**Hand-over note: adult kick scooter for train commuters**

I visited a retailer with shops in large railway stations. Their customers want an adult kick scooter for the last kilometre or two between train and office. They ride it, fold it, carry it down stairs by hand and put it in the gap beside a train seat. The retailer expects to take 20,000 a year.

What they need:

- Riders up to 100 kg. People also lean on the bar and yank it: 250 N at the grips, at full height, must not bend it for good.
- Grips that reach at least 900 mm above the ground for tall riders and come down to 800 mm for short ones, set without tools.
- A standing surface no higher than 100 mm, so that kicking doesn't tire the leg, with 320 mm of clear length for a shoe and at least 120 mm at its widest.
- Worn pavement with edges up to 15 mm, rain and winter salt. Customers complain that hard scooters buzz under the feet.
- A brake that needs no adjusting when the bar height changes or the scooter is folded.
- Folded, at most 850 mm long, 450 mm high and 150 mm wide. No tools. It must stay folded when lifted, and must not collapse in use if one catch is knocked or left open.
- It parks without a wall to lean on.
- Mass: 5 kg at most.
- Spares from ordinary shops: wheel bearings of the 8 x 22 x 7 mm skate size, steering bearings from bicycle stock.

Factory cost should stay under 60 euros.

The maker is a light-metal and plastics shop with a hand assembly line. It can't cast polyurethane and has no carbon-fibre work.

## Design

**What the brief asks of the structure**

The rider is 1,000 N on the deck. The bar sees 250 N fore and aft with the grips fully raised. I add 500 N on the brake. Folded size and mass pull against all three.

**Getting a tall bar into an 850 mm gap**

1. *Fold behind the front wheel.* A hinge above the head tube leaves both wheels on the ground, so the folded scooter stays 920 mm long and fails. I put the pivot 520 mm ahead of the rear axle and 100 mm up, and swing head, fork and front wheel back by 82 degrees. The column then lies level over the deck. The folded scooter is about 755 mm long, from fender tail to front wheel, and 390 mm high.

2. *Telescope the bar.* A fixed bar with grips at 900 mm would be about 180 mm longer than the lowered one and fold to some 920 mm. So a 22.5 mm T-tube slides 290 mm, down inside the fork stem's 23 mm bore. The grips' centres run from 723 to 1,010 mm above the ground.

3. *Pull-out handles.* The bar is 374 mm wide, against 150 mm allowed folded. Each handle plugs into a cross sleeve, is held by a sprung button, and parks in a clip on the column. An elastic cord keeps it captive. The 135 mm deck is then the widest part.

**Keeping the column up**

4. *Pins carry the load, a cam removes the play.* The bar load gives 250 N x 0.91 m = 228 Nm at the pivot. Friction alone, at a mean radius of 35 mm on two faces with a coefficient of 0.2, needs about 16 kN; on an M6 rod that is 800 MPa. So two 8 mm pins, 45 mm from the pivot, lock the riding position. Under the bar load each takes 228 / 0.045 / 2 = 2.5 kN and bears on 4.2 mm of a steel housing, at 75 MPa. Folding takes one lever and two buttons, so one knocked catch leaves a positive stop. A third pin holds the folded position.

5. *Block and plates.* A forged 7075-T6 block, 32 mm thick, sits between two 6 mm plates of 6061-T6. Under the bar load its foot sees an estimated local peak of up to 280 MPa; 6061-T6 yields at 240, 7075-T6 at 440. The plates crank inward to a 10 mm lug on the head tube. A cross rod in an arc slot stops the swing 1 degree past each lock, so that the pins can drop in.

**The column's thin places**

6. *Fork stem: S355, 28.6 x 2.8 mm.* At the thread root by the upper bearing, 250 N x 691 mm / 1,017 mm³ = 170 MPa, of 355. Steel also lets the crown be welded without another heat treatment.

7. *Tubes: 7075-T6 and 7005-T6.* The 32 x 2.3 mm outer tube sees 250 x 600 / 1,488 = 101 MPa at the stem's end. At its lowest button hole it sees 250 x 573 / 1,488 = 96 MPa, which the hole's edge raises about 3.3 times, to some 320 MPa. So it is 7075-T6, which yields at 440. The grooved T-tube sees about 115 MPa where it leaves its sleeve, and up to an estimated 280 MPa at its button hole. 6061-T6 would yield there, at 240, and 7075 can't be welded well, so T-tube and cross sleeve are 7005-T6, which yields at 290. After the cross sleeve is welded on, the T-tube is solution treated and aged to T6 again.

8. *Height lock.* A button locks at 77, 148, 219 and 290 mm of travel, with the grips at 799, 869, 940 and 1,010 mm. A cam clamp takes up the play, and alone holds any height between. An 80 mm acetal sleeve guides the tube, and a rib in its groove keeps the bar square.

**A deck that is frame and spring**

9. *Ash between glass-epoxy facings.* An aluminium box would be stiff and pass the buzz on. The deck joins the two ends of the scooter, so a rider at its middle bends it with 173 Nm. Plain ash, 135 x 10 mm, would see 77 MPa, too much for wood that gets wet. With 0.8 mm facings, about three times as stiff as ash, the wood sees 36 MPa and the glass about 127. The deck hangs below axle height, and its top is 86 mm up at the highest fixing plate.

10. *Die-cast rear carrier, A380.* Cost decides this: deck seat, wheel arms, brake pivot and brake guide come out of one die, where a welded carrier needs several pieces and a jig.

**Rolling and stopping**

11. *200 mm wheels.* To climb a 15 mm edge, a 200 mm wheel needs a push of 0.62 of its load; a 100 mm wheel needs 1.02. Larger wheels would push the axles apart and add mass. The shop can't cast polyurethane, so TPU is injected over a glass-filled nylon core, whose web keys the tread and keeps it 10 mm thick at the crown.

12. *Heel brake.* A cable would have to follow 290 mm of telescope and two removable handles. Instead the rear fender is a pivoted steel plate with a dimpled stainless liner, 6 mm off the tread. A spring lifts it. Nothing links it to the bar.

13. *Kickstand.* A 4 mm steel leg swings out from a slanted seat under the block.

**Making, at 20,000 a year**

- Block: drop forged with 3 degrees of draft, aged, then machined.
- Carrier and levers: die-cast; bores and seats finished afterwards.
- Neck plates, fork yoke, brake plate, liner, stand, fixing plates: press work, with holes kept clear of bends or finished after them.
- Head tube and clamps: sawn from extrusions, then machined.
- Bar tubes: extruded or drawn stock, sawn and drilled; the outer one is also slit.
- Wheel cores, treads, fenders, sleeve, clip, end plugs: injection moulded, with draft and even walls. Grips: foamed in a mould.
- Axles, pivots, pins: cold-headed. Rod: cut from wire, with rolled threads. Buttons, pin plugs, nuts, fork stem: turned. Springs: coiled or bent from wire.
- Deck: laminated to its camber, routed and drilled.
- Bought: 608 bearings, 1-1/8 inch threaded headset, facings, grip tape, cord, ball plunger and standard fasteners.

**Assembly**

1. Load pins, springs and plugs into the block; add the stand.
2. Screw the taped deck to block and carrier.
3. Build the brake, pin it in the carrier, then fit the rear wheel.
4. Screw the buttons into the neck plates; fit plates, pivot and cam.
5. Press cups and bearings into the head tube; bolt it between the plates.
6. Add fork, headset nuts and front wheel.
7. Build clamp, sleeve, T-tube and handles, with their grips glued on, as one bar; drop it on the stem, square it and tighten the lower clamp.

**Check against the brief**

- Rider, 100 kg: to be tested. The deck stresses above are for the weight alone, with no limit set for wet ash; a yank on the bar at the same moment adds to the bending. Both together have to be worked out for the deck and the block's foot. The carrier's ribs reach an estimated 127 of 160 MPa at twice that weight.
- Bar, 250 N: not shown yet, still to be tested. The main sections hold. By estimate, the local peaks stay below yield: up to 280 of 290 MPa at the T-tube's button hole, which is too thin a margin for an estimate, 320 of 440 at the outer tube's lowest hole and up to 280 of 440 at the block's foot. Before release, the T-tube's hole needs a closer sum or a thicker wall. At 500 N, the stem would have almost no margin, and the edges of the button holes and the block's foot, at 560 of 440 MPa, would yield.
- Grip height: met, 723 to 1,010 mm for 800 to 900, without tools. Away from the four holes only friction holds; slip to be tested.
- Standing height: met, 86 mm of at most 100. Width: met, 135 mm of at least 120.
- Clear length: met. The carrier hood ends 133 mm ahead of the rear axle and the block begins at 454 mm, so 454 - 133 = 321 mm lies free, of 320 needed. This sets the 351 mm deck and the 710 mm wheelbase; 30 mm less would leave only about 290 mm.
- Edges of 15 mm, and buzz: to be tested.
- Brake without adjustment: met by layout, as it sits wholly on the rear carrier. Its strength under 500 N has to be worked out. Wet grip: to be tested.
- Folded size: length and height met, width missed once the 200 mm front wheel turns; about 755 x 390 x 135 mm of 850 x 450 x 150, with the handles parked and the front wheel held straight; nothing locks the steering. A holder that grips the wheel only when folded has to be worked out. No tools: met.
- Catches: met in layout for the fold, with two pins riding and one folded, plus the cam; one riding pin alone under the full bar load is to be tested. For the bar's height, met in layout only with the button in one of its four holes; holes at the upper heights alone would leave a short rider's bar to the lever. Between holes the bar still slides down if its lever is left open: missed, and a line in the manual doesn't mend it. The clamp needs a second catch there, or must not shut between holes. Each handle hangs on one button; knocked or not clicked in, it lets the grip pull out, so a second catch has to be worked out here too. The pins' plugs sit close to the block's edge, which I accept because they carry only a spring and a thumb.
- Parking: to be tested; the scooter leans about 7 degrees on its stand.
- Mass: missed, an estimated 5.6 kg. The thick stem, tubes and neck plates cost it, and the deck's length and the denser alloys add about 0.1 kg: will the retailer take a heavier scooter?
- Spares: met, with 608 wheel bearings, 8 x 22 x 7 mm, and a 1-1/8 inch bicycle headset.
- Rain and salt: to be tested. The wheel bearings are listed as plain 608; sealed ones, 608-2RS, have to be named. Block, outer tube and T-tube are anodised, but where that wears off, their alloys resist salt less than 6061 does. The grips are glued: a wet grip that slides off can throw the rider, so the glue's hold in the wet has to be proved first.
- Cost: not costed, so the 60 euros aren't shown; that has to be done before release. The cast carrier, stock tubes, press work and cable-free brake serve it; the 7075 and 7005 alloys cost more than 6061.

The model that follows has no holder for the folded wheel yet. That, the open points above and the retailer's answer on the mass hold up its release.

design.py (build123d, millimetres) builds the pieces and their assembly, and ends with product, the parts list, where each made piece names the folder of its shop programs. Its other words: bodies: what moves as one, the first standing still; joins: how the copies of a body hold; joints: a tree, each at 0 in the pose drawn; stops: copies that meet at the end of a range; followers: pushed along until they touch; rolls: how it runs on the floor; springs: their two ends; cables: drawn only; order: each copy with the way it comes from, and how far; show: about six seconds of the product at work; stands: false if it is held, hung or bolted down; along: threaded on before the wire is fixed; carries: the load of its use; yearly: how many are made in a year; spec: the ratings, loads, sizes and flows of such a product; turn: leaves its place by turning; aside: pushed off its place meanwhile. Part 1 of 3:

FILE: design.py
"""Folding kick scooter with a sprung wooden deck. It runs along +y, and the rear axle lies at y = 0."""
from functools import cache
from math import acos, asin, cos, degrees, dist, hypot, radians, sin, sqrt, tan

from build123d import *


# Wheels
WHEEL_R, WHEELBASE = 100, 710
TREAD_HALF, TREAD_WIDEST, RIM_R, RIM_HALF = 15, 74, 70, 14
KEY_T, KEY_R, KEY_HOLE_R, KEY_HOLES = 3, 90, 74.5, 20  # web that keys the tread
KEY_FLANGES = [(80, 8), (KEY_R - KEY_T / 2, 5)]  # on that web: place, half width; they carry the tread and keep its wall even
SPOKES, SPOKE_TURN, SPOKE_SWEEP, SPOKE_RIB = 5, 70, 20, 3
SLOT_IN, SLOT_OUT = (16.5, 2.5), (61.5, 6)  # each end of a spoke's slot: place, radius
WINDOW_OUT, WINDOW_CORNER, HUB_BORE = 67.5, 2, 19.6
BEARING_BORE, BEARING_D, BEARING_W = 8, 22, 7  # ball bearing 608
BEARING_SEAT = BEARING_D - 0.08  # a press fit
SPACER_D, SPACER_BORE, INNER_SPACER, SIDE_SPACER = 12, 8.2, 24.3, 2
HUB_HALF = INNER_SPACER / 2 + BEARING_W
DROPOUT = HUB_HALF + SIDE_SPACER
# Sleeve bolts: axles, pivots and neck bolts, each closed by an M6 screw
BOLT_HOLE, BOLT_D, BOLT_HEAD, BOLT_HEAD_H, BOLT_KEY, BOLT_SOCKET = 8, 7.95, 14, 3.6, 5, 2.6
BOLT_DRILL, BOLT_TAP = 15, 12

# Deck; the carrier's sizes are measured from the rear axle, along and square to the deck's rear end
DECK_T, TAPE_T, DECK_SLOPE, DECK_BOW, DECK_BOW_FROM = 10, 0.8, 8, 800, 190
FACING_T = 0.8  # glass-epoxy laminate on both faces of the wood
DECK_REAR, DECK_WIDEST, DECK_FRONT = (44.5, 121), (67.5, 290), (43, 472)
REAR_NOTCH, NOTCH_R, FRONT_NOTCH = (26, 135), 20, (18, 448)  # the rear one follows the hood, so that the horns have wide roots
FIXING_T, FIXING_R, FIXING_SIDE, FIXING_LEAD, FIXING_BACK, FIXING_HOLE, FIXING_SINK = 3, 12, 33, 18, (20, -9), 5.5, 11.2
REAR_FIXING, FRONT_FIXING = 155, 395
SEAT, PAN, SKIRT, RIB_LOW, NUT_SEAT = -62, -67.5, -73, -76, -72
CAST_DRAFT, CAST_WALL, EYE_R, ARM_W, SPOT_D = 1.5, 4, 11.5, 10, 16
ARM_TOP = [(0, EYE_R), (22, 9.5), (44, 1), (64, -10.5), (83, -27), (100, -46), (112, SEAT)]
ARM_UNDER = [(0, -EYE_R), (22, -EYE_R), (78, -59), (107, SKIRT), (160, SKIRT), (190, PAN)]
FLANK = [(32, -20), (41.5, 112), (55, 165), (47, 184)]
WELL_HALF, HOOD_TOP, HOOD_BACK = 19.4, -5, 96  # the well guides the brake plate sideways
RIB_W, RIBS = 5, [(12, 118.5, 176), (22, 109, 176), (33, 111, 142)]  # under the pan: beside the middle, from, to

# Brake: polar sizes about a centre just above the rear axle, angles from straight ahead
BRAKE_RISE, BRAKE_T, BRAKE_EDGE, BRAKE_CROWN, BRAKE_HALF, BRAKE_CORNER = 1, 1.5, 101.5, 121, 18, 15
BRAKE_FROM, BRAKE_TO, BRAKE_PIVOT = -14, 129, (111, -8)  # the plate backs the tail as far as its lip
BRAKE_TAPER = [(BRAKE_EDGE - 1, 114), (112, BRAKE_TO + 1)]  # its sides run out inside the tail
TAIL_T, TAIL_PLAY, TAIL_FROM, TAIL_TO, LIP_R, LIP_SWEEP = 2.5, 0.2, 102, 130, 30, 66
TAIL_CROWN, TAIL_HALF, TAIL_CORNER = (size + TAIL_PLAY + TAIL_T for size in (BRAKE_CROWN, BRAKE_HALF, BRAKE_CORNER))
TAIL_EDGE = [(-15, 101.5), (-40, 93.5), (-56, 85.5), (-70, 79.5), (-84, 77.5), (-97, 79.5), (-107, 86), (-111, 97)]  # seen from the side
TAIL_SCREW = 89
TONGUE_T, TONGUE_HALF, TONGUE_FROM, NOTCH_AT, LINER_RIVET = 2.2, 8, 84.5, TAIL_FROM - 1, 25
BRAKE_HOLES, BRAKE_PIVOT_HOLE = [(TAIL_SCREW, 5.3), (LINER_RIVET, 4.1)], 8.2
LINER_T, LINER_R, LINER_HALF, LINER_TAB, LINER_WIDE_TO = 1.5, 106, 13, 6, (35, 50)
LINER_BREAKS = (20.5, 28, 40, 75, 86, 94)  # front tab, ramp, rubbing face, ramp, rear tab
DIMPLE_R, DIMPLE_H, DIMPLE_PITCH, DIMPLE_ROWS = 4, 0.6, 7, range(43, 72, 4)
POST_D, POST_AT, POST_TOP = 10, DIMPLE_ROWS[-1], BRAKE_CROWN - BRAKE_T - 0.25  # backs the liner where the tread meets it
COIL_WIRE, COIL_R, COIL_PITCH, COIL_TURNS = 2.4, 6, 2.6, 4

# Folding joint: polar places about the pivot; the neck's sizes run along and across its plates
PIVOT, BLOCK_R, BLOCK_HALF, FOLD = (520, 100), 56, 16, 82
OVERRUN = 1  # the neck swings this far past each lock, so that the pins always drop in
PIVOT_PLAY = 0.5  # the pivot's screw locks on its bolt; a wave washer in this gap keeps the plates snug and the joint free
BLOCK_BACK, BLOCK_ROOT, FORGE_DRAFT = 454, 5, 3
FOOT_TIP, FOOT_END, FOOT_LOW, FOOT_HALF, KEEL_LOW = 366, 470, 61, 42, 48
LOCK_R, RIGHT_LOCK, LEFT_LOCK, ROD_R, ROD_ANGLE, ARC_SLOT = 45, 84, 64, 25, 66, 7
NECK_ANGLE, NECK_T, NECK_PLAY, NECK_TOP, NECK_LOW, NECK_EYE = 53, 6, 0.1, 34, -16, 13
CRANK_FROM, CRANK_TO, CRANK_R = 80, 108, 24
RAMP_DEPTH, RAMP_SLOPE, RAMP_LONG, RAMP_LOW, RAMP_TOP = 5.2, 45, 9, 41.5, 27  # lead-ins for the pins
PIN_HOLE, PIN_BORE, PIN_PLAY, PIN_OUT, PIN_HEAD, PIN_HEAD_H = 8, 9.25, 0.05, 5, 9, 2.5
SPRING_D, SPRING_WIRE, SPRING_FITTED, SPRING_POCKET = 8.5, 0.7, 11, 9
PIN_SPRING_D, PIN_SPRING_WIRE, PLUG_POCKET = 6.5, 0.6, 7
PLUG_THREAD, PLUG_PITCH, PLUG_ROOT, PLUG_L, PLUG_TAP = 10, 0.75, 8.9, 8, 10.5
PLUG_FLANGE, PLUG_FLANGE_H, PLUG_SLOT, PLUG_SUNK, PLUG_SEAT = 12, 1.7, (1.5, 1), 0.3, 12.5
HOUSING_THREAD, HOUSING_AF, HOUSING_H, HOUSING_WEB = 12, 14, 8.3, (1.2, 2.7)
BUTTON_D, BUTTON_T, BUTTON_EDGE, BUTTON_STEM, BUTTON_STROKE = 16, 4, 1.5, 6, PIN_OUT + 0.4
CAM_R, CAM_THROW, CAM_PAST, CAM_OPEN, CAM_FLAT = 9, 1, 10, 110, 1
BARREL_D, LEVER_EYE, LEVER_W, LEVER_SLOT = 10, 10.1, 16, 6.6
FOLD_LEVER = [(4.3, -1), (4.3, 24), (-18, 63), (-5, 82)], [40, 16], 6  # the blade: its line, bends and thickness
BAR_LEVER = [(3, 4), (-10, 12), (-42, 12)], 20, 5  # it shuts across the front of its clamp
ROD_D, ROD_HOLE, ROD_TAIL, CLIP_GAP, PAD_D, PAD_T, KNOB_D, KNOB_L = 6, 6.2, 12.5, 2, 20, 9, 14, 8
PAD_SPRING, ROD_PAST, WASHER_T, CAM_BOLT_L, BREAK = 7, 4, 1.6, 45, 0.6
# Kickstand: it lies back under the deck on a slanted seat, and swings out and down to the left
STAND_PIVOT, STAND_TILT, STAND_SEAT_FROM, STAND_UP, STAND_SWING = (503, 55), 28, 473, -80, 87
STAND_T, STAND_HALF, STAND_DISC, STAND_HOLE, STAND_ANKLE, STAND_BEND, STAND_FOOT, HEEL_HALF, HEEL_L = 4, 7, 18, 8.15, 79, 20, 20, 4, 23
DETENT_R, DETENT_ANGLE, DETENT_HOLE, STOP_R, STOP_D, STOP_HOLE, STOP_SUNK = 12, 150, 4, 22, 5, 4.97, 10
SHOULDER_SUNK, STAND_TAP, STAND_DRILL, STAND_GAP = 5.6, 18.5, 20.5, 0.25

# Column: heights along the steering axis from the front axle, y ahead of that axis
RAKE, FORK_OFFSET, STEER = 8, 8, 4
FORK_T, FORK_BEND, FORK_BACK, FORK_FRONT, FORK_EYE, CROWN, CROWN_HOLE = 4, 5, -26, 33, 13, 115, 32
FENDER_T, FENDER_EDGE, FENDER_CROWN, FENDER_HALF, FENDER_FROM, FENDER_TO = 2.5, 92, 106.5, 20.5, 38, 155
FENDER_SCREW, FENDER_FLOOR = 28, 3.5
STEM_D, STEM_BORE, RACE_SEAT, CUP_SEAT, STEM_PITCH = 28.6, 23, 30, 34, 0.977  # threaded headset, 1-1/8 inch x 26 tpi
HEADSET_FIT = 0.08  # interference of cups and crown race
RING_BORE, RING_D, RING_W, RING_CHAMFER = 30.1, 39, 6.5, 1.5  # a headset's cartridge bearing with 45 degree seats
RING_LOW, RING_FIT, RACE_D = 2, 0.02, 38  # how it sits in its cup
STEM_LOW, RACE_LOW, RACE_TOP, STEM_THREAD, STEM_TOP = 107, 118, 128, 226, 320  # the stem stands out of the crown for a weld on each face
STEM_FOOT, SPIGOT_D, STEM_MOUTH = CROWN_HOLE - 0.2, 27.25, 1.4  # the column sits on a plain spigot, under the thread's root
HEAD_D, HEAD_LOW, HEAD_TOP, CUP_D, CUP_H, LOCKNUT_AF, LOCKNUT_LOW = 38, 130, 224, 44, 9, 36, 242
LOCKNUT_THREAD = 14  # its upper end is a plain skirt
FIN_HALF, FIN_WALL, LUG_HALF, LUG_FROM, LUG_END, LUG_LOW = 9.5, 3.5, 5, -65, -92, 110
NECK_BOLTS = [(-79, 154), (-79, 122)]
TUBE_D, TUBE_WALL, TUBE_LOW, TUBE_TOP, SLIT, LOW_SLIT = 32, 2.3, 262, 590, 3, 42
CLAMP_D, CLAMP_HALF, CLAMP_GAP, CLAMP_REACH, CLAMP_LINE = 38, 10, 4, 31, 24
LOWER_CLAMP, CLAMP_SCREWS, UPPER_CLAMP = 30, (8, 22), 19
LIP_H, LIP_BORE = 1.2, 31  # the upper clamp hangs on the tube's end by this lip while its lever is open
SLEEVE_L, SLEEVE_FLANGE, SLEEVE_RIM, PEG_D, PEG_HOLE, PEG_H, PEG_DOWN, LEAD_IN, BUTTON_WAY = 80, 2, 17, 5, 5.2, 0.8, 9, 0.5, 9
SLEEVE_PLAY, SLEEVE_SEAT = 0.2, 0.1  # on the inner tube and in the outer one; the knurled nut is set so that the shut cam closes the slits by 1.5 and takes both up
SLEEVE_LANDS = (29, 20)  # it bears at its two ends, which two side strips join
MAST_D, MAST_BORE, MAST_LOW, GROOVE_W, GROOVE_DEEP = 22.5, 17, 220, 3.5, 1.2
SNAP_D, SNAP_GUIDE, SNAP_HOLE, HEIGHT_BUTTON, BAR_TRAVEL, HEIGHT_HOLES = 8, 8.3, 8.5, 270, 290, (77, 148, 219, 290)
SNAP_FLANGE, SNAP_DOME, HANDLE_SNAP_L, HEIGHT_SNAP_L = 10, 2.5, 7, 10.5
NOSE_R, NOSE_SLOPE = 2.5, 42  # the height button ends in a rounded cone: pressed level with the outer tube, it is cammed in by its hole
DISH_D, DISH_DEEP = 13, 1.4  # a fingertip follows each handle button into this dish; the pull on the handle cams the last of its dome in
V_WIRE, V_SPANS, V_HOOK, V_LONG, V_FOOT, V_POINT, V_BEND = 1.8, {"handle": 21.5, "height": 16}, 9.5, 45, 3, 3.3, 2.7  # the buttons' springs
BAR_H, CROSS_D, CROSS_HALF, HANDLE_D, HANDLE_WALL, HANDLE_IN, HANDLE_BUTTON = 630, 27, 35, 22, 1.5, 3, 19
GRIP_FROM, GRIP_TO, GRIP_COLLAR, GRIP_D, GRIP_WAIST = 52, 170, 24, 37, 33
PLUG_D, PLUG_H, PLUG_SKIRT, PLUG_WALL, PLUG_RIDGES, CORD_ASIDE = 37, 17, 5, 2, 6, 7
CLIP_H, CLIP_D, CLIP_WALL, CLIP_REACH, CLIP_MOUTH, CLIP_BOSS, CLIP_HOLE, CLIP_PILOT = 9, 30, 3, 36, 18, 16, 3.2, 2.3

SUB, BASE, TOP = Mode.SUBTRACT, (Align.CENTER, Align.CENTER, Align.MIN), (Align.CENTER, Align.CENTER, Align.MAX)


def polar(r, angle, centre=(0, 0)):
    return centre[0] + r * cos(radians(angle)), centre[1] + r * sin(radians(angle))


def at(place, x=0, y=0, z=0):
    return tuple((place * Pos(x, y, z)).position)


def way(place, x=0, y=0, z=1):
    return tuple(Vector(at(place, x, y, z)) - place.position)


# Frames. ACROSS lays a piece's z to the right, FLIP turns it end for end.
ACROSS, FLIP = Plane.YZ.location, Rot(180, 0, 0)
SIDES = [Rot(), FLIP]
CARRIER = Pos(0, 0, WHEEL_R) * Rot(DECK_SLOPE, 0, 0)
BRAKE = Pos(0, 0, WHEEL_R + BRAKE_RISE)
BLOCK = Pos(0, *PIVOT) * ACROSS
NECK = BLOCK * Rot(0, 0, NECK_ANGLE)
HEAD = Pos(0, WHEELBASE, WHEEL_R) * Rot(RAKE, 0, 0) * Pos(0, -FORK_OFFSET, 0)
COLUMN = HEAD * Rot(0, 0, -STEER)

BOW_START = at(CARRIER, 0, DECK_BOW_FROM, SEAT)[1:]
BOW_CENTRE = polar(DECK_BOW, DECK_SLOPE - 90, BOW_START)
FOOT_TOP = BOW_CENTRE[1] + DECK_BOW
FIXING_HOLES = [(-FIXING_SIDE, 0), (FIXING_SIDE, 0), (0, FIXING_LEAD)]
FIXINGS = [CARRIER * Pos(0, REAR_FIXING, SEAT + DECK_T), Pos(0, FRONT_FIXING, FOOT_TOP + DECK_T) * Rot(0, 0, 180)]  # the leading screws point to the deck's middle
BRAKE_PIN = BRAKE * Pos(0, *polar(*BRAKE_PIVOT)) * ACROSS
BRAKE_PIN_IN_CARRIER = at(CARRIER.inverse() * BRAKE_PIN)[1:]
WELL_FRONT = sqrt(BRAKE_CROWN ** 2 - (HOOD_TOP - BRAKE_RISE) ** 2) + BRAKE_RISE * sin(radians(DECK_SLOPE))
BRAKE_MID, LINER_MID = (BRAKE_FROM + BRAKE_TO) / 2, (LINER_BREAKS[0] + LINER_BREAKS[-1]) / 2
POST_L, PLATE_HOLES = POST_TOP - LINER_R - LINER_T, [*BRAKE_HOLES, (POST_AT, 4.3)]
DIMPLE_AT = LINER_R - DIMPLE_H + DIMPLE_R
TAB_R, FRONT_TAB_R = BRAKE_CROWN - BRAKE_T - TONGUE_T, BRAKE_CROWN - BRAKE_T - 0.45
NECK_IN = BLOCK_HALF + NECK_PLAY
NECK_OUT = NECK_IN + NECK_T
LOCKS = [(RIGHT_LOCK, 1), (LEFT_LOCK, -1), (RIGHT_LOCK + FOLD, 1)]  # each pin's angle and side
ROD_AT = polar(ROD_R, ROD_ANGLE - NECK_ANGLE)
CAM_CENTRE = polar(CAM_THROW, 180 + CAM_PAST)
CAM_SHUT = CAM_R - CAM_CENTRE[0] - LEVER_SLOT / 2 * tan(radians(1)) - 0.02
CAM_LIFT = CAM_FLAT - CAM_CENTRE[0] - CAM_THROW * cos(radians(CAM_OPEN - CAM_PAST))
ROD_L, BAR_CAM_AT = ROD_TAIL + 2 * NECK_OUT + PAD_T + CAM_SHUT + ROD_PAST, CLAMP_HALF + WASHER_T + CAM_SHUT
STOP_ANGLE = STAND_UP - degrees(asin((STAND_HALF + STOP_D / 2) / STOP_R))
HEEL_ANGLE = STOP_ANGLE - degrees(asin((HEEL_HALF + STOP_D / 2) / STOP_R)) - STAND_SWING - STAND_UP
STAND_SEAT = Pos(0, *STAND_PIVOT) * Rot(0, 180 - STAND_TILT, 0)
TUBE_BORE = TUBE_D - 2 * TUBE_WALL
FORK_OUT, ARM_OUT = DROPOUT + FORK_T, DROPOUT + ARM_W
BOLT_LENGTHS = {"rear": 2 * ARM_OUT - 0.5, "short": 2 * FORK_OUT - 0.5, "pivot": 2 * NECK_OUT + PIVOT_PLAY, "neck": 2 * (LUG_HALF + NECK_T) - 0.5}
BRAKE_SEAT = BOLT_LENGTHS["pivot"] / 2 - 0.1  # the brake's pivot is screwed up against its own end, and spares the carrier's walls


def in_neck(y, h):
    """A point beside the steering axis, as seen on the neck plates."""
    return at(NECK.inverse() * HEAD, 0, y, h)[:2]


def turned(*points):
    """A round piece from its half section (r, z)."""
    with BuildPart() as piece:
        with BuildSketch(Plane.XZ):
            Polygon(*points, align=None)
        revolve(axis=Axis.Z)
    return piece.part


def ring(outer, bore, length):
    return turned((bore / 2, 0), (outer / 2, 0), (outer / 2, length), (bore / 2, length))


def rounded(points, radius):
    """A closed outline with rounded corners."""
    with BuildSketch() as outline:
        with BuildLine():
            FilletPolyline(*points, radius=radius, close=True)
        make_face()
    face = outline.face()
    return face if face.normal_at().Z > 0 else -face


def mirrored(points):
    return [*points, *[(-x, y) for x, y in reversed(points)]]


def drafted_both(face, half, angle):
    """A prism that is drafted both ways from its parting line."""
    with BuildPart() as prism:
        extrude(face, half, both=True, taper=angle)
    return prism.part


def channel(half, edge, crown, corner, inset=0.0, below=0.0):
    """The filled section of a fender (across, radial), with sides that lean in by 4 degrees."""
    lean = tan(radians(4))
    side = [(half - inset + below * lean, edge - below), (half - inset - (crown - inset - edge) * lean, crown - inset)]
    return rounded(mirrored(side), [0, corner - inset, corner - inset, 0])


def swept(section, start, end):
    """A section (across, radial) swept about x, between two angles from +y."""
    with BuildPart() as body:
        revolve(Rot(start, 0, 0) * section, Axis.X, end - start)
    return body.part


def radial(r, angle):
    """A place on a fender, with z pointing outward."""
    return Rot(angle - 90, 0, 0) * Pos(0, 0, r)


# Wheels
def core_blank():
    with BuildPart() as blank:
        with BuildSketch(Plane.XZ):
            with BuildLine():
                dish = Spline((14, HUB_HALF), (17, 13), (24, 8.5), (38, 6), (52, 7.5), (62, 11), (67.5, RIM_HALF))
                Polyline(dish @ 1, (RIM_R, RIM_HALF), (RIM_R + 0.25, KEY_T / 2), (KEY_R - 1, KEY_T / 2), (KEY_R - 1, 0), (0, 0), (0, HUB_HALF), dish @ 0)
            make_face()
            for r, half in KEY_FLANGES:
                with Locations((r, half / 2)):
                    Trapezoid(KEY_T, half, 88)
            mirror(about=Plane.XZ)
        revolve(axis=Axis.Z)
        with PolarLocations(KEY_HOLE_R, KEY_HOLES):
            Hole(3)
    return blank.part


def spoke_slot(grow):
    inner, outer = polar(SLOT_IN[0], SPOKE_SWEEP), (SLOT_OUT[0], 0)
    r, s, span = SLOT_IN[1] + grow, SLOT_OUT[1] + grow, dist(inner, outer)
    heading, flare = degrees(asin((outer[1] - inner[1]) / span)), 90 + degrees(asin((s - r) / span))
    with BuildSketch() as slot:
        with BuildLine():
            tip = ThreePointArc(*[polar(s, heading + a, outer) for a in (-flare, 0, flare)])
            root = ThreePointArc(*[polar(r, heading + a, inner) for a in (flare, 180, -flare)])
            Line(tip @ 1, root @ 0)
            Line(root @ 1, tip @ 0)
        make_face()
    return slot.face()


def wheel_core(stock=0.0):
    flanks = spoke_slot(SPOKE_RIB).edges().filter_by(GeomType.LINE).sort_by(Axis.Y)
    sides = [flanks[1], flanks[0].rotate(Axis.Z, 360 / SPOKES)]
    apex = Axis(sides[0]).intersect(Axis(sides[1]))
    with BuildSketch() as window:
        Polygon(apex, *[apex + (side.center() - apex).normalized() * 100 for side in sides], align=None)
        Circle(WINDOW_OUT, mode=Mode.INTERSECT)
        fillet(window.vertices(), WINDOW_CORNER)
    with BuildPart() as core:
        add(core_blank())
        for opening in (window.face(), spoke_slot(0)):
            with PolarLocations(0, SPOKES):
                add(drafted_both(opening, HUB_HALF + 1, -1), mode=SUB)
        with Locations(*SIDES):
            Cone(HUB_BORE / 2, HUB_BORE / 2 + 0.3, HUB_HALF, align=BASE, mode=SUB)
        with Locations(*SIDES), Locations((0, 0, INNER_SPACER / 2 + stock)):
            Cylinder(BEARING_SEAT / 2 - stock, BEARING_W, align=BASE, mode=SUB)
    return core.part


def make_wheel_core():
    return wheel_core()

def tread_blank():
    with BuildPart() as blank:
        with BuildSketch(Plane.XZ):
            with Locations((TREAD_WIDEST, 0)):
                Ellipse(WHEEL_R - TREAD_WIDEST, TREAD_HALF)
            Polygon((0, 0), (RIM_R, 0), (RIM_R, RIM_HALF), (RIM_R + 2, 20), (0, 20), align=None, mode=SUB)
            split(bisect_by=Plane.XZ, keep=Keep.BOTTOM)
            mirror(about=Plane.XZ)
        revolve(axis=Axis.Z)
    return blank.part


@cache
def make_tread():  # high-rebound polyurethane, 82 Shore A
    with BuildPart() as tread:
        add(tread_blank())
        add(core_blank(), mode=SUB)
    return tread.part


def make_inner_spacer():
    return ring(SPACER_D, SPACER_BORE, INNER_SPACER)


def make_side_spacer():
    return ring(SPACER_D, SPACER_BORE, SIDE_SPACER)


BOLT_DOME = [(BOLT_HEAD / 2, 0), (BOLT_HEAD / 2, 0.8), (5.6, 2.5), (3.4, BOLT_HEAD_H)]

def sleeve_bolt(length):
    with BuildPart() as bolt:
        with BuildSketch(Plane.XZ):
            with BuildLine():
                ThreePointArc(*BOLT_DOME[1:])
                Polyline(BOLT_DOME[3], (0, BOLT_HEAD_H), (0, BOLT_DRILL + 1.5 - length), (2.5, BOLT_DRILL - length), (2.5, BOLT_TAP - length), (3, BOLT_TAP - length),
                         (3, -length), (BOLT_D / 2 - 0.3, -length), (BOLT_D / 2, 0.3 - length), (BOLT_D / 2, 0), *BOLT_DOME[:2])
            make_face()
        revolve(axis=Axis.Z)
        with BuildSketch(Plane.XY.offset(BOLT_HEAD_H)):
            RegularPolygon(BOLT_KEY / 2, 6, major_radius=False)
        extrude(amount=-BOLT_SOCKET, mode=SUB)
    return bolt.part


def make_rear_axle():
    return sleeve_bolt(BOLT_LENGTHS["rear"])


def make_short_axle():
    return sleeve_bolt(BOLT_LENGTHS["short"])


def make_pivot_bolt():
    return sleeve_bolt(BOLT_LENGTHS["pivot"])


def make_neck_bolt():
    return sleeve_bolt(BOLT_LENGTHS["neck"])


# Deck
def bowed(low, high):
    """A wide layer that follows the deck's camber, between two heights above its underside."""
    with BuildPart() as layer:
        with BuildSketch(Plane.YZ):
            with BuildLine():
                ends = []
                for h in (low, high):
                    arc = CenterArc(BOW_CENTRE, DECK_BOW + h, 90, DECK_SLOPE)
                    ends.append([Line(arc @ 0, arc @ 0 + (180, 0)) @ 1, Line(arc @ 1, arc @ 1 + polar(90, 180 + DECK_SLOPE)) @ 1])
                for a, b in zip(*ends):
                    Line(a, b)
            make_face()
        extrude(amount=DECK_WIDEST[0] + 5, both=True)
    return layer.part


def deck_plan():
    with BuildSketch() as plan:
        with BuildLine():
            ThreePointArc(DECK_REAR, DECK_WIDEST, DECK_FRONT)
            Polyline(DECK_FRONT, (FRONT_NOTCH[0], DECK_FRONT[1]), FRONT_NOTCH, (0, FRONT_NOTCH[1]))
            Line(DECK_REAR, (0, DECK_REAR[1]))
            mirror(about=Plane.YZ)
        make_face()
        RectangleRounded(2 * REAR_NOTCH[0], 2 * REAR_NOTCH[1], NOTCH_R, mode=SUB)
        fillet(plan.vertices().filter_by(lambda v: abs(v.X) > REAR_NOTCH[0] - NOTCH_R + 1), 4.5)
    return plan.face()


def deck_layer(low, high):
    with BuildPart() as layer:
        add(bowed(low, high))
        extrude(deck_plan(), 200, both=True, mode=Mode.INTERSECT)
        with Locations(*FIXINGS), Locations(*FIXING_HOLES):
            Hole(FIXING_HOLE / 2, 2 * DECK_T)
    return layer.part


def make_deck():  # the core; its veneers run lengthwise, and the weft of the facings ties them across
    return deck_layer(FACING_T, DECK_T - FACING_T)


def make_lower_facing():
    return deck_layer(0, FACING_T)


def make_upper_facing():
    return deck_layer(DECK_T - FACING_T, DECK_T)


def fixing_plan(grow=0.0):
    with BuildSketch() as plan:
        Polygon(*mirrored([FIXING_BACK, (FIXING_SIDE, 0), (0, FIXING_LEAD)]), align=None)
        offset(amount=FIXING_R + grow)
    return plan.face()


def tape_plan():
    with BuildSketch() as plan:
        add(deck_plan())
        offset(amount=-0.5)
        with Locations(*[Pos(0, at(place)[1]) * Rot(0, 0, turn) for place, turn in zip(FIXINGS, (0, 180))]):
            add(fixing_plan(0.5), mode=SUB)
    return plan.face()


def make_grip_tape():
    with BuildPart() as tape:
        add(bowed(DECK_T, DECK_T + TAPE_T))
        extrude(tape_plan(), 200, both=True, mode=Mode.INTERSECT)
    return tape.part


def make_fixing_plate():
    with BuildPart() as plate:
        extrude(fixing_plan(), FIXING_T, dir=(0, 0, 1))
        with Locations((0, 0, FIXING_T)), Locations(*FIXING_HOLES):
            CounterSinkHole(FIXING_HOLE / 2, FIXING_SINK / 2, counter_sink_angle=90)  # for ISO 10642 M5
    return plate.part


# Rear carrier
def drafted(face, level, low, high, angle):
    """A prism from low to high that has this outline at level, and narrows upward by angle."""
    with BuildPart() as prism:
        with BuildSketch(Plane.XY.offset(low)):
            add(face)
            if level != low:
                offset(amount=(level - low) * tan(radians(angle)), kind=Kind.INTERSECTION)
        extrude(amount=high - low, taper=angle)
    return prism.part


def wheel_well(grow=0.0):
    front = WELL_FRONT + grow - HOOD_TOP * tan(radians(CAST_DRAFT))
    plan = rounded(mirrored([(WELL_HALF + grow, -40), (WELL_HALF + grow, front)]), [0, BRAKE_CORNER + grow, BRAKE_CORNER + grow, 0])
    return drafted(plan, 0, -85, 20, -CAST_DRAFT) if not grow else drafted(plan, HOOD_TOP, -85, 20, CAST_DRAFT)


def arm_underside():
    with BuildLine() as line:
        FilletPolyline(*ARM_UNDER, radius=[30, 60, 12, 12])
    return line.line


@cache
def carrier_casting():
    with BuildPart() as hollow:  # the arms and the pan are open below
        with BuildSketch(Plane.YZ):
            with BuildLine():
                roof = Spline(*[(y - 1.5 - y / 30, z - 4.5 + y / 70) for y, z in ARM_TOP[1:]])
                Polyline(roof @ 1, (110, PAN), (178, PAN), (179, -85), (5, -85), (9, 5), roof @ 0)
            make_face()
        extrude(amount=60, both=True)
        add(drafted(rounded(mirrored([(x - CAST_WALL, y) for x, y in FLANK]), 3), SKIRT, -85, 20, CAST_DRAFT), mode=Mode.INTERSECT)
        add(drafted(rounded(mirrored([(WELL_HALF + CAST_WALL, -40), (WELL_HALF + CAST_WALL, WELL_FRONT + CAST_WALL)]), [0, 16, 16, 0]), 0, -85, 20, -CAST_DRAFT), mode=SUB)
    with BuildPart() as hood:
        with BuildSketch(Plane.YZ):
            add(rounded([(HOOD_BACK - 4, -46), (HOOD_BACK, -24), (HOOD_BACK + 12, HOOD_TOP), (140, HOOD_TOP), (140, PAN), (110, PAN)], [0, 12, 4, 0, 0, 0]))
        extrude(amount=40, both=True)
        add(wheel_well(CAST_WALL), mode=Mode.INTERSECT)
    with BuildPart() as carrier:
        with BuildSketch(Plane.YZ):
            with BuildLine():
                add(arm_underside())
                CenterArc((0, 0), EYE_R, 90, 180)
                Spline(*ARM_TOP)
                Polyline(ARM_TOP[-1], (ARM_UNDER[-1][0], SEAT), ARM_UNDER[-1])
            make_face()
        extrude(amount=60, both=True)
        add(drafted(rounded(mirrored(FLANK), [0, 10, 10, 6, 6, 10, 10, 0]), SKIRT, SKIRT - 1, 20, CAST_DRAFT), mode=Mode.INTERSECT)
        add(hood.part)
        add(hollow.part, mode=SUB)
        with BuildSketch(Plane.XY.offset(PAN)):
            for x, start, end in RIBS:
                with Locations((0, (start + end) / 2)), GridLocations(2 * x, 0, 2, 1):
                    SlotOverall(end - start, RIB_W, rotation=90)
        extrude(amount=RIB_LOW - PAN, taper=3)
        add(wheel_well(), mode=SUB)
        with Locations((0, REAR_FIXING, PAN)), Locations(*FIXING_HOLES):
            Cone(5.8, 6.2, PAN - NUT_SEAT, align=TOP)
    return carrier.part


def make_rear_carrier():
    with BuildPart() as carrier:
        add(carrier_casting())
        with BuildSketch(Plane.XY.offset(-EYE_R - 1)):
            RectangleRounded(2 * DROPOUT, 2 * EYE_R + 10, 5)
        extrude(amount=2 * EYE_R + 2, mode=SUB)
        for centre, face in (((0, 0), ARM_OUT), (BRAKE_PIN_IN_CARRIER, BRAKE_SEAT)):
            with Locations(Pos(0, *centre) * ACROSS):
                Cylinder(BOLT_HOLE / 2, 80, mode=SUB)
                with Locations(Pos(0, 0, face), FLIP * Pos(0, 0, face)):
                    Cylinder(SPOT_D / 2, 4, align=BASE, mode=SUB)
        with Locations((0, REAR_FIXING, SEAT)), Locations(*FIXING_HOLES):
            Hole(FIXING_HOLE / 2, 12)
    return carrier.part


# Brake
def brake_section(inset=0.0, below=0.0):
    return channel(BRAKE_HALF, BRAKE_EDGE, BRAKE_CROWN, BRAKE_CORNER, inset, below)


def make_brake_plate():
    with BuildPart() as plate:
        add(swept(brake_section() - brake_section(BRAKE_T, 1), BRAKE_FROM, BRAKE_TO))
        with Locations(radial(BRAKE_CROWN - BRAKE_T, NOTCH_AT) * Rot(BRAKE_MID - NOTCH_AT, 0, 0)):  # the notch for the tail's tongue
            Box(2 * TONGUE_HALF + 1, BRAKE_CROWN, BRAKE_CROWN, align=(Align.CENTER, Align.MAX, Align.CENTER), mode=SUB)
        with BuildSketch(Plane.YZ):
            Polygon((0, 0), *[polar(*p) for p in BRAKE_TAPER], align=None)
        extrude(amount=BRAKE_HALF + 1, both=True, mode=SUB)
        with Locations(Pos(0, *polar(*BRAKE_PIVOT)) * ACROSS):
            Cylinder(BRAKE_PIVOT_HOLE / 2, 60, mode=SUB)
        for angle, d in PLATE_HOLES:
            with Locations(radial(BRAKE_CROWN, angle)):
                Cylinder(d / 2, 8, mode=SUB)
    return Rot(90 - BRAKE_MID, 0, 0) * plate.part


def make_liner_post():
    return ring(POST_D, 4, POST_L)  # M4


def liner_line(extra=0.0):
    """The liner's upper face, seen from the side."""
    a, radii = LINER_BREAKS, (FRONT_TAB_R, LINER_R + LINER_T, TAB_R)
    with BuildLine() as line:
        arcs = [CenterArc((0, 0), r, s, e - s) for r, s, e in zip(radii, (a[0] - extra, a[2], a[4]), (a[1], a[3], a[5] + extra))]
        for one, other in zip(arcs, arcs[1:]):
            Line(one @ 1, other @ 0)
    wire = line.wire()
    return wire.fillet_2d(4, [v for arc, t in ((arcs[0], 1), (arcs[1], 0), (arcs[1], 1), (arcs[2], 0)) for v in wire.vertices() if (Vector(v) - arc @ t).length < 0.01])


DIMPLES = [Pos(x, 0, 0) * radial(DIMPLE_AT, a) for a in DIMPLE_ROWS for x in (-DIMPLE_PITCH, 0, DIMPLE_PITCH)]


def liner_sheet(extra=0.0):
    with BuildPart() as dimple:
        Sphere(DIMPLE_R)
        split(bisect_by=Plane.XY.offset(DIMPLE_H + LINER_T / 2 - DIMPLE_R), keep=Keep.BOTTOM)
    strip = Face(liner_line(extra).offset_2d(LINER_T, side=Side.LEFT))
    with BuildPart() as sheet:
        extrude(ACROSS * strip, LINER_HALF + extra, both=True)
        with Locations(*DIMPLES):
            add(dimple.part)
            Sphere(DIMPLE_R - LINER_T, mode=SUB)
    return sheet.part


def make_brake_liner():
    with BuildPart() as liner:
        add(liner_sheet().rotate(Axis.X, 90 - LINER_MID))
        with BuildSketch():
            side = [(LINER_HALF, LINER_WIDE_TO[0]), (LINER_TAB, LINER_WIDE_TO[1]), (LINER_TAB, BRAKE_CROWN)]
            add(rounded(mirrored([*[(x, -y) for x, y in side[::-1]], *side]), 3))
        extrude(amount=BRAKE_CROWN, mode=Mode.INTERSECT)
        for angle, d in BRAKE_HOLES:
            with Locations(radial(TAB_R, angle + 90 - LINER_MID)):
                Cylinder(d / 2, 8, mode=SUB)
    return liner.part


def tail_section(inset=0.0, below=0.0):
    return channel(TAIL_HALF, BRAKE_EDGE, TAIL_CROWN, TAIL_CORNER, inset, 3 + below)


def tail_body(section):
    with BuildPart() as body:
        add(swept(section, TAIL_FROM, TAIL_TO))
        revolve(Rot(TAIL_TO, 0, 0) * section, Axis((0, *polar(TAIL_CROWN + LIP_R, TAIL_TO)), (-1, 0, 0)), LIP_SWEEP)
    return body.part


def tail_trim():
    """What lies under the tail's edge and behind its lip."""
    with BuildPart() as trim:
        with BuildSketch(Plane.YZ):
            with BuildLine():
                Spline(*TAIL_EDGE)
                Polyline(TAIL_EDGE[-1], (-150, TAIL_EDGE[-1][1]), (-150, 40), (TAIL_EDGE[0][0], 40), TAIL_EDGE[0])
            make_face()
        extrude(amount=3 * TAIL_HALF, both=True)
    return trim.part


def make_fender_tail():
    with BuildPart() as tail:
        add(tail_body(tail_section()))
        add(tail_body(tail_section(TAIL_T, 1)), mode=SUB)
        add(tail_trim(), mode=SUB)
        for inset, start, end in ((BRAKE_T, TONGUE_FROM, TAIL_FROM), (-1, TAIL_FROM, TAIL_FROM + 1.2)):  # the tongue under the plate, and its root
            with BuildSketch(mode=Mode.PRIVATE) as tongue:
                add(brake_section(inset))
                with Locations((0, TAB_R)):
                    Rectangle(2 * TONGUE_HALF, 20, align=(Align.CENTER, Align.MIN), mode=Mode.INTERSECT)
            add(swept(tongue.face(), start, end))
        with Locations((0, *polar(TAB_R, TAIL_SCREW))):
            Cylinder(2.7, 8, mode=SUB)
    return tail.part


# The brake spring's legs leave the coil at these angles; the lower one kinks forward to the carrier's wall
SPRING_UP, SPRING_UP_L, SPRING_DOWN, SPRING_DOWN_L, SPRING_KINK, SPRING_KINK_R, SPRING_FOOT = -1.2, 34, -13, 16, 70, 5, 16


def spring_legs():
    top, low = polar(COIL_R, SPRING_UP), polar(COIL_R, SPRING_DOWN)
    knee = polar(SPRING_DOWN_L, SPRING_DOWN - 90, low)
    rise = COIL_PITCH * COIL_TURNS / 2
    return ([(*p, rise) for p in (top, polar(SPRING_UP_L, SPRING_UP + 90, top))],
            [(*p, -rise) for p in (low, knee, polar(SPRING_FOOT, SPRING_DOWN - 90 + SPRING_KINK, knee))])


def make_brake_spring():
    upper, lower = spring_legs()
    with BuildPart() as spring:
        with Locations((0, 0, lower[0][2] - COIL_WIRE / 2)):
            add(ring(2 * COIL_R + COIL_WIRE + 0.02, 2 * COIL_R - COIL_WIRE - 0.02, COIL_PITCH * COIL_TURNS + COIL_WIRE))
        for points in (upper, lower):
            with BuildLine() as leg:
                FilletPolyline(*points, radius=SPRING_KINK_R) if len(points) > 2 else Line(*points)
            with BuildSketch(Plane(points[0], z_dir=Vector(points[1]) - Vector(points[0]))):
                Circle(COIL_WIRE / 2 - 0.01)
            sweep(path=leg.wire())
    return spring.part


# Folding joint; the block's x and y lie in the side view, about the pivot
def from_pivot(points):
    return [(y - PIVOT[0], z - PIVOT[1]) for y, z in points]


BLOCK_CREST = (48, 128)
BLOCK_SIDE = [(463, 91), (BLOCK_BACK - 1, 84), (BLOCK_BACK - 1, FOOT_TOP + 4), (446, FOOT_TOP - 2), (446, FOOT_LOW + 2), (STAND_SEAT_FROM + 1, FOOT_LOW), (483, KEEL_LOW), (527, KEEL_LOW), (535, 92)]
FOOT_SIDE = [(FOOT_TIP, FOOT_TOP + 1), (FOOT_TIP, FOOT_LOW + 5), (FRONT_FIXING - 4, FOOT_LOW), (FOOT_END, FOOT_LOW + 1), (FOOT_END, FOOT_TOP - 3), (448, FOOT_TOP - 2), (442, FOOT_TOP + 1)]
FOOT_PLAN = [(FOOT_TIP - 10, -1), (FOOT_TIP - 10, 4), (FRONT_FIXING - 7, FOOT_HALF), (448, FOOT_HALF), (FOOT_END + 4, 22), (FOOT_END + 4, -1)]


def block_forging():
    """Its foot has stock for the deck's seat."""
    with BuildSketch() as side:
        with BuildLine():
            crest = CenterArc((0, 0), BLOCK_R, *BLOCK_CREST)
            FilletPolyline(crest @ 1, *from_pivot(BLOCK_SIDE), crest @ 0, radius=[10, 6, 0, 0, 0, 0, 5, 8, 0])
        make_face()
        fillet(side.vertices().sort_by_distance(crest @ 0)[0], 8)
    with BuildPart() as wings:
        add(drafted(rounded(from_pivot(FOOT_SIDE), 2), FOOT_HALF, 0, FOOT_HALF, FORGE_DRAFT))
        with BuildSketch(Plane.XZ):
            add(rounded([(y - PIVOT[0], x) for y, x in FOOT_PLAN], [0, 0, 20, 20, 0, 0]))
        extrude(amount=60, both=True, mode=Mode.INTERSECT)
    with BuildPart() as block:
        add(drafted(side.face(), BLOCK_HALF, 0, BLOCK_HALF, FORGE_DRAFT))
        add(wings.part)
        mirror(about=Plane.XY)
    return block.part


def seat_cut():
    """The milled seat of the deck, seen from the side."""
    return rounded(from_pivot([(FOOT_TIP - 10, FOOT_TOP), (BLOCK_BACK, FOOT_TOP), (BLOCK_BACK, 90), (FOOT_TIP - 10, 90)]), [0, BLOCK_ROOT, 0, 0])


def on_block(x, y, side):
    """A place on one of the block's faces, with z pointing outward."""
    return Pos(x, y, side * BLOCK_HALF) * (Rot() if side > 0 else FLIP)


NECK_RANGE, ROD_SLACK = [-OVERRUN, FOLD + OVERRUN], degrees((ARC_SLOT - ROD_D) / 2 / ROD_R)
SLOT_ENDS = [ROD_ANGLE + NECK_RANGE[0] + ROD_SLACK, ROD_ANGLE + NECK_RANGE[1] - ROD_SLACK]
PLUG_FLOOR = PLUG_L + BUTTON_STROKE - SPRING_FITTED  # the plug's rim ends the pin's stroke
PIN_DEPTH = PLUG_SUNK + PLUG_L + BUTTON_STROKE + PIN_HEAD_H
PIN_NOSE, SPRING_SEAT = 2 * BLOCK_HALF - PIN_DEPTH + PIN_OUT, PLUG_SUNK + PLUG_FLOOR - 2 * BLOCK_HALF
STAND_HOLES = {"pivot": STAND_SEAT, "detent": STAND_SEAT * Pos(*polar(DETENT_R, DETENT_ANGLE)), "stop": STAND_SEAT * Pos(*polar(STOP_R, STOP_ANGLE))}


def blind_hole(d, depth):
    """As a carbide drill leaves it."""
    return turned((0, 0), (d / 2, 0), (d / 2, -depth), (0, -depth - d / 2 * tan(radians(20))))

def make_folding_block():
    with BuildPart() as block:
        add(block_forging())
        extrude(seat_cut(), FOOT_HALF + 1, both=True, mode=SUB)
        Hole(BOLT_HOLE / 2)
        with BuildSketch():
            SlotArc(Edge.make_circle(ROD_R, start_angle=SLOT_ENDS[0], end_angle=SLOT_ENDS[1]), ARC_SLOT)
        extrude(amount=BLOCK_HALF, both=True, mode=SUB)
        for angle, side in LOCKS:
            with Locations(on_block(*polar(LOCK_R, angle), -side)):
                Cylinder(PIN_HOLE / 2, 2 * BLOCK_HALF, align=TOP, mode=SUB)
                Cylinder(PIN_BORE / 2, PIN_DEPTH, align=TOP, mode=SUB)
                Cylinder(PLUG_THREAD / 2, PLUG_TAP, align=TOP, mode=SUB)  # M10 x 0.75
                Cylinder(PLUG_SEAT / 2, PLUG_SUNK + PLUG_FLANGE_H, align=TOP, mode=SUB)
        pivot, detent, stop = (BLOCK.inverse() * place for place in STAND_HOLES.values())
        with Locations(pivot * Pos(0, STAND_SEAT_FROM - STAND_PIVOT[0])):
            Box(60, 70, 20, align=(Align.CENTER, Align.MIN, Align.MIN), mode=SUB)
        with Locations(pivot):
            Cylinder(4, SHOULDER_SUNK, align=TOP, mode=SUB)
            Cylinder(3, STAND_TAP, align=TOP, mode=SUB)  # M6 for the shoulder screw
            add(blind_hole(5, STAND_DRILL), mode=SUB)
        with Locations(detent):
            Cylinder(4, STAND_TAP, align=TOP, mode=SUB)  # M8 for the ball plunger
            add(blind_hole(6.8, STAND_DRILL), mode=SUB)
        with Locations(stop):
            Cylinder(STOP_HOLE / 2, STOP_SUNK, align=TOP, mode=SUB)
            add(blind_hole(4.8, STOP_SUNK + 1), mode=SUB)
        with Locations(BLOCK.inverse() * FIXINGS[1]), Locations(*FIXING_HOLES):
            Hole(2.5, 30)  # M5
    return block.part

def pin_section(stock=0.0):
    nose, back = (PIN_HOLE - PIN_PLAY) / 2 + stock, -PIN_NOSE - PIN_HEAD_H
    return [(0, 0), (nose - BREAK - stock, 0), (nose, -BREAK - stock), (nose, -PIN_NOSE), (PIN_HEAD / 2, -PIN_NOSE), (PIN_HEAD / 2, back), (0, back)]


def make_lock_pin():
    return turned(*pin_section())


def make_pin_plug():  # screwed home on its flange
    r, neck, relief = PLUG_THREAD / 2, PLUG_FLANGE_H, PLUG_FLANGE_H + THREAD_RELIEF
    with BuildPart() as plug:
        add(turned((0, 0), (PLUG_FLANGE / 2, 0), (PLUG_FLANGE / 2, neck), (PLUG_ROOT / 2, neck), (PLUG_ROOT / 2, relief), (r, relief), (r, PLUG_L - BREAK), (r - BREAK, PLUG_L),  # M10 x 0.75
                   (PLUG_POCKET / 2, PLUG_L), (PLUG_POCKET / 2, PLUG_FLOOR), (0, PLUG_FLOOR)))
        Box(PLUG_FLANGE + 1, *PLUG_SLOT, align=BASE, mode=SUB)
    return plug.part


def make_pin_spring():
    return ring(PIN_SPRING_D, PIN_SPRING_D - 2 * PIN_SPRING_WIRE, SPRING_FITTED)


def make_lock_spring():
    return ring(SPRING_D, SPRING_D - 2 * SPRING_WIRE, SPRING_FITTED)


def neck_outline():
    (s0, n0), (s1, n1) = in_neck(LUG_FROM - 1, 0), in_neck(LUG_FROM - 1, 100)
    front = [(s0 + (n - n0) * (s1 - s0) / (n1 - n0), n) for n in (NECK_LOW, NECK_TOP)]
    return [(-22, NECK_LOW + 3), (25, NECK_LOW), *front, (12, NECK_TOP)], [NECK_EYE - 0.5, 40, 8, 8, 8]


def neck_holes(side):
    return [((0, 0), BOLT_HOLE), (ROD_AT, ROD_HOLE), (polar(LOCK_R, (RIGHT_LOCK if side > 0 else LEFT_LOCK) - NECK_ANGLE), HOUSING_THREAD), *[(in_neck(*p), BOLT_HOLE) for p in NECK_BOLTS]]


def neck_ramps(side):
    return [(RAMP_LOW, NECK_LOW), (RAMP_TOP, NECK_TOP)][:2 if side > 0 else 1]


def neck_plate(side):
    mid = NECK_T / 2
    with BuildPart() as plate:
        with BuildSketch(Plane.XZ):
            with BuildLine():
                FilletPolyline((-30, NECK_IN + mid), (CRANK_FROM, NECK_IN + mid), (CRANK_TO, LUG_HALF + mid), (210, LUG_HALF + mid), radius=CRANK_R + mid)
            trace(line_width=NECK_T)
        extrude(amount=50, both=True)
        extrude(rounded(*neck_outline()), 40, mode=Mode.INTERSECT)
        for centre, d in neck_holes(side):
            with Locations(centre):
                Hole(d / 2, 40)
        with BuildSketch(Plane.XY.offset(NECK_IN)), Locations(*neck_ramps(side)):
            SlotCenterToCenter(RAMP_LONG, 2 * RAMP_DEPTH / tan(radians(RAMP_SLOPE)))
        extrude(amount=RAMP_DEPTH - 0.02, taper=90 - RAMP_SLOPE, mode=SUB)
    return plate.part if side > 0 else mirror(plate.part, Plane.XY)


def make_right_neck_plate():
    return neck_plate(1)


def make_left_neck_plate():
    return neck_plate(-1)


HOUSING_IN, THREAD_RELIEF, HOUSING_POCKET, HOUSING_BORE = 0.1 - NECK_T, 1.5, SPRING_D + 0.7, PIN_HOLE + 0.1


def make_button_housing():  # screwed home with thread lock
    r = HOUSING_THREAD / 2
    with BuildPart() as housing:
        with BuildSketch():
            RegularPolygon(HOUSING_AF / 2, 6, major_radius=False)
        extrude(amount=HOUSING_H)
        add(turned((0, HOUSING_IN), (r - 0.6, HOUSING_IN), (r, HOUSING_IN + 0.6), (r, -THREAD_RELIEF), (r - 0.7, -THREAD_RELIEF), (r - 0.7, 0), (0, 0)))  # M12 x 1
        Hole(BUTTON_STEM / 2 + 0.1)
        with Locations((0, 0, HOUSING_WEB[0])):
            Cylinder(HOUSING_BORE / 2, NECK_T + 2, align=TOP, mode=SUB)
        with Locations((0, 0, HOUSING_WEB[1])):
            Cylinder(HOUSING_POCKET / 2, HOUSING_H, align=BASE, mode=SUB)
    return housing.part


BUTTON_NECK = HOUSING_WEB[1] + SPRING_FITTED - HOUSING_WEB[0]
BUTTON_DRILL, BUTTON_TAP = 12, 9.5  # M4


def make_push_button():
    r, top = BUTTON_D / 2, BUTTON_NECK + BUTTON_T
    with BuildPart() as button:
        add(turned((2, 0), (BUTTON_STEM / 2, 0), (BUTTON_STEM / 2, BUTTON_NECK), (r, BUTTON_NECK), (r, top), (0, top), (0, BUTTON_DRILL + 1), (1.65, BUTTON_DRILL), (1.65, BUTTON_TAP), (2, BUTTON_TAP)))
        fillet(button.edges().group_by(Axis.Z)[-1], BUTTON_EDGE)
    return button.part


SLOT_WAY = 180 + CAM_OPEN / 2


def lever_slot():
    """The rod's slot in a cam; its two floors stop the lever shut and open."""
    apex = polar((ROD_D / 2 + 0.02) / sin(radians(CAM_OPEN / 2)), CAM_OPEN / 2)
    with BuildPart() as slot:
        with BuildSketch(Plane.YZ.rotated((0, 0, SLOT_WAY)).offset(-BARREL_D / 2)):
            Rectangle(4 * CAM_R, LEVER_SLOT)
        extrude(amount=80, taper=-1)
        with BuildSketch():
            Polygon(apex, polar(150, 180, apex), polar(150, 180 + CAM_OPEN, apex), align=None)
        extrude(amount=LEVER_W, both=True, mode=Mode.INTERSECT)
    return slot.part


def lever_blank(blade, bends, thickness):
    with BuildSketch() as outline:
        with BuildLine():
            FilletPolyline(*blade, radius=bends)
            offset(amount=thickness / 2)
        make_face()
        with Locations(CAM_CENTRE):
            Circle(CAM_R)
        fillet(outline.vertices().filter_by(lambda v: abs(dist((v.X, v.Y), CAM_CENTRE) - CAM_R) < 0.01 and v.Y > 0.5), 2.5)
        with Locations(Pos(*CAM_CENTRE) * Rot(0, 0, 180 + CAM_OPEN) * Pos(CAM_R, 0)):  # the open lever rests on this flat
            Rectangle(2 * CAM_FLAT, CAM_R, mode=SUB)
    with BuildPart() as lever:
        extrude(outline.face(), LEVER_W / 2, dir=(0, 0, 1))
        draft(lever.faces().filter_by(Plane.XY, reverse=True), Plane.XY, 1)
        mirror(about=Plane.XY)
        add(lever_slot(), mode=SUB)
    return lever.part


def cam_lever(*blade):
    with BuildPart() as lever:
        add(lever_blank(*blade))
        Hole(LEVER_EYE / 2)
    return lever.part


def make_fold_lever():
    return cam_lever(*FOLD_LEVER)


def make_bar_lever():
    return cam_lever(*BAR_LEVER)


CLIP_GROOVE, CLIP_FLOOR, CLIP_WIDE = ROD_TAIL - KNOB_L - CLIP_GAP, 4, 0.75  # for DIN 6799 4, from the rod's left end
ROD_THREADS = (ROD_TAIL + 3, 10)


def make_cam_rod():  # thread lock holds it in its barrel nut
    r, g = ROD_D / 2, CLIP_GROOVE
    return turned((0, 0), (r - 0.6, 0), (r, 0.6), (r, g - CLIP_WIDE), (CLIP_FLOOR / 2, g - CLIP_WIDE), (CLIP_FLOOR / 2, g), (r, g), (r, ROD_L - 0.6), (r - 0.6, ROD_L), (0, ROD_L))


def chamfered_ring(outer, bore, length):
    with BuildPart() as piece:
        add(ring(outer, bore, length))
        chamfer(piece.edges().filter_by(GeomType.CIRCLE).group_by(SortBy.RADIUS)[-1], BREAK)
    return piece.part


def make_pressure_plate():
    with BuildPart() as plate:
        add(chamfered_ring(PAD_D, ROD_HOLE, PAD_T))
        Cylinder(SPRING_POCKET / 2, PAD_SPRING, align=BASE, mode=SUB)
    return plate.part


def make_pad_spring():
    return ring(SPRING_D, SPRING_D - 2 * SPRING_WIRE, PAD_SPRING)


def make_knurled_nut():
    return chamfered_ring(KNOB_D, ROD_D, KNOB_L)


DETENT_HOLES = [polar(DETENT_R, DETENT_ANGLE - STAND_UP - a) for a in (0, STAND_SWING)]


def stand_plan(length):
    with BuildSketch() as plan:
        Circle(STAND_DISC)
        with Locations((length / 2, 0)):
            SlotOverall(length, 2 * STAND_HALF)
        with Locations(Rot(0, 0, HEEL_ANGLE) * Pos(HEEL_L / 2, 0)):
            SlotCenterToCenter(HEEL_L, 2 * HEEL_HALF)
        fillet(plan.vertices().filter_by(lambda v: abs(hypot(v.X, v.Y) - STAND_DISC) < 0.01), 2)
    return plan.face()


def make_stand_leg():
    bend = Axis((STAND_ANKLE, 0, -2 * STAND_T), (0, 1, 0))
    with BuildPart() as leg:
        extrude(stand_plan(STAND_ANKLE + STAND_FOOT), STAND_T, dir=(0, 0, -1))
        split(bisect_by=Plane.YZ.offset(STAND_ANKLE), keep=Keep.BOTTOM)
        revolve(leg.faces().sort_by(Axis.X)[-1], bend, STAND_BEND)
        with BuildSketch(Plane(Pos(bend.position) * Rot(0, STAND_BEND, 0) * Pos(0, 0, STAND_T))):
            SlotOverall(2 * STAND_FOOT, 2 * STAND_HALF)
            split(bisect_by=Plane.YZ)
        extrude(amount=STAND_T)
        Hole(STAND_HOLE / 2, STAND_T + 1)
        with Locations(*DETENT_HOLES):
            Hole(DETENT_HOLE / 2, STAND_T + 1)
    return leg.part


# Steering
def head_section():
    with BuildSketch() as section:
        Circle(HEAD_D / 2)
        Polygon(*mirrored([(LUG_HALF, LUG_END), (LUG_HALF, LUG_FROM), (FIN_HALF - 1, LUG_FROM + 6), (FIN_HALF, 0)]), align=None)
        fillet(section.vertices().filter_by(lambda v: abs(v.X) < FIN_HALF + 1), 1.5)
        Circle(CUP_SEAT / 2 - 0.4, mode=SUB)
        add(rounded(mirrored([(FIN_HALF - FIN_WALL - 1, LUG_FROM + 7), (FIN_HALF - FIN_WALL, -HEAD_D / 2 - 2)]), 2), mode=SUB)
    return section.face()


def head_slopes():
    """The fin's upper and lower edge (y, h): the upper runs in line with the neck plates."""
    y, h = at(HEAD.inverse() * NECK, 0, NECK_TOP, 0)[1:]
    slope = tan(radians(NECK_ANGLE - RAKE))
    return ([(LUG_END, h + (LUG_END - y) * slope), (y + (HEAD_TOP - h) / slope, HEAD_TOP)],
            [(LUG_FROM - 3, LUG_LOW), (LUG_FROM - 3 + HEAD_LOW - LUG_LOW, HEAD_LOW)])
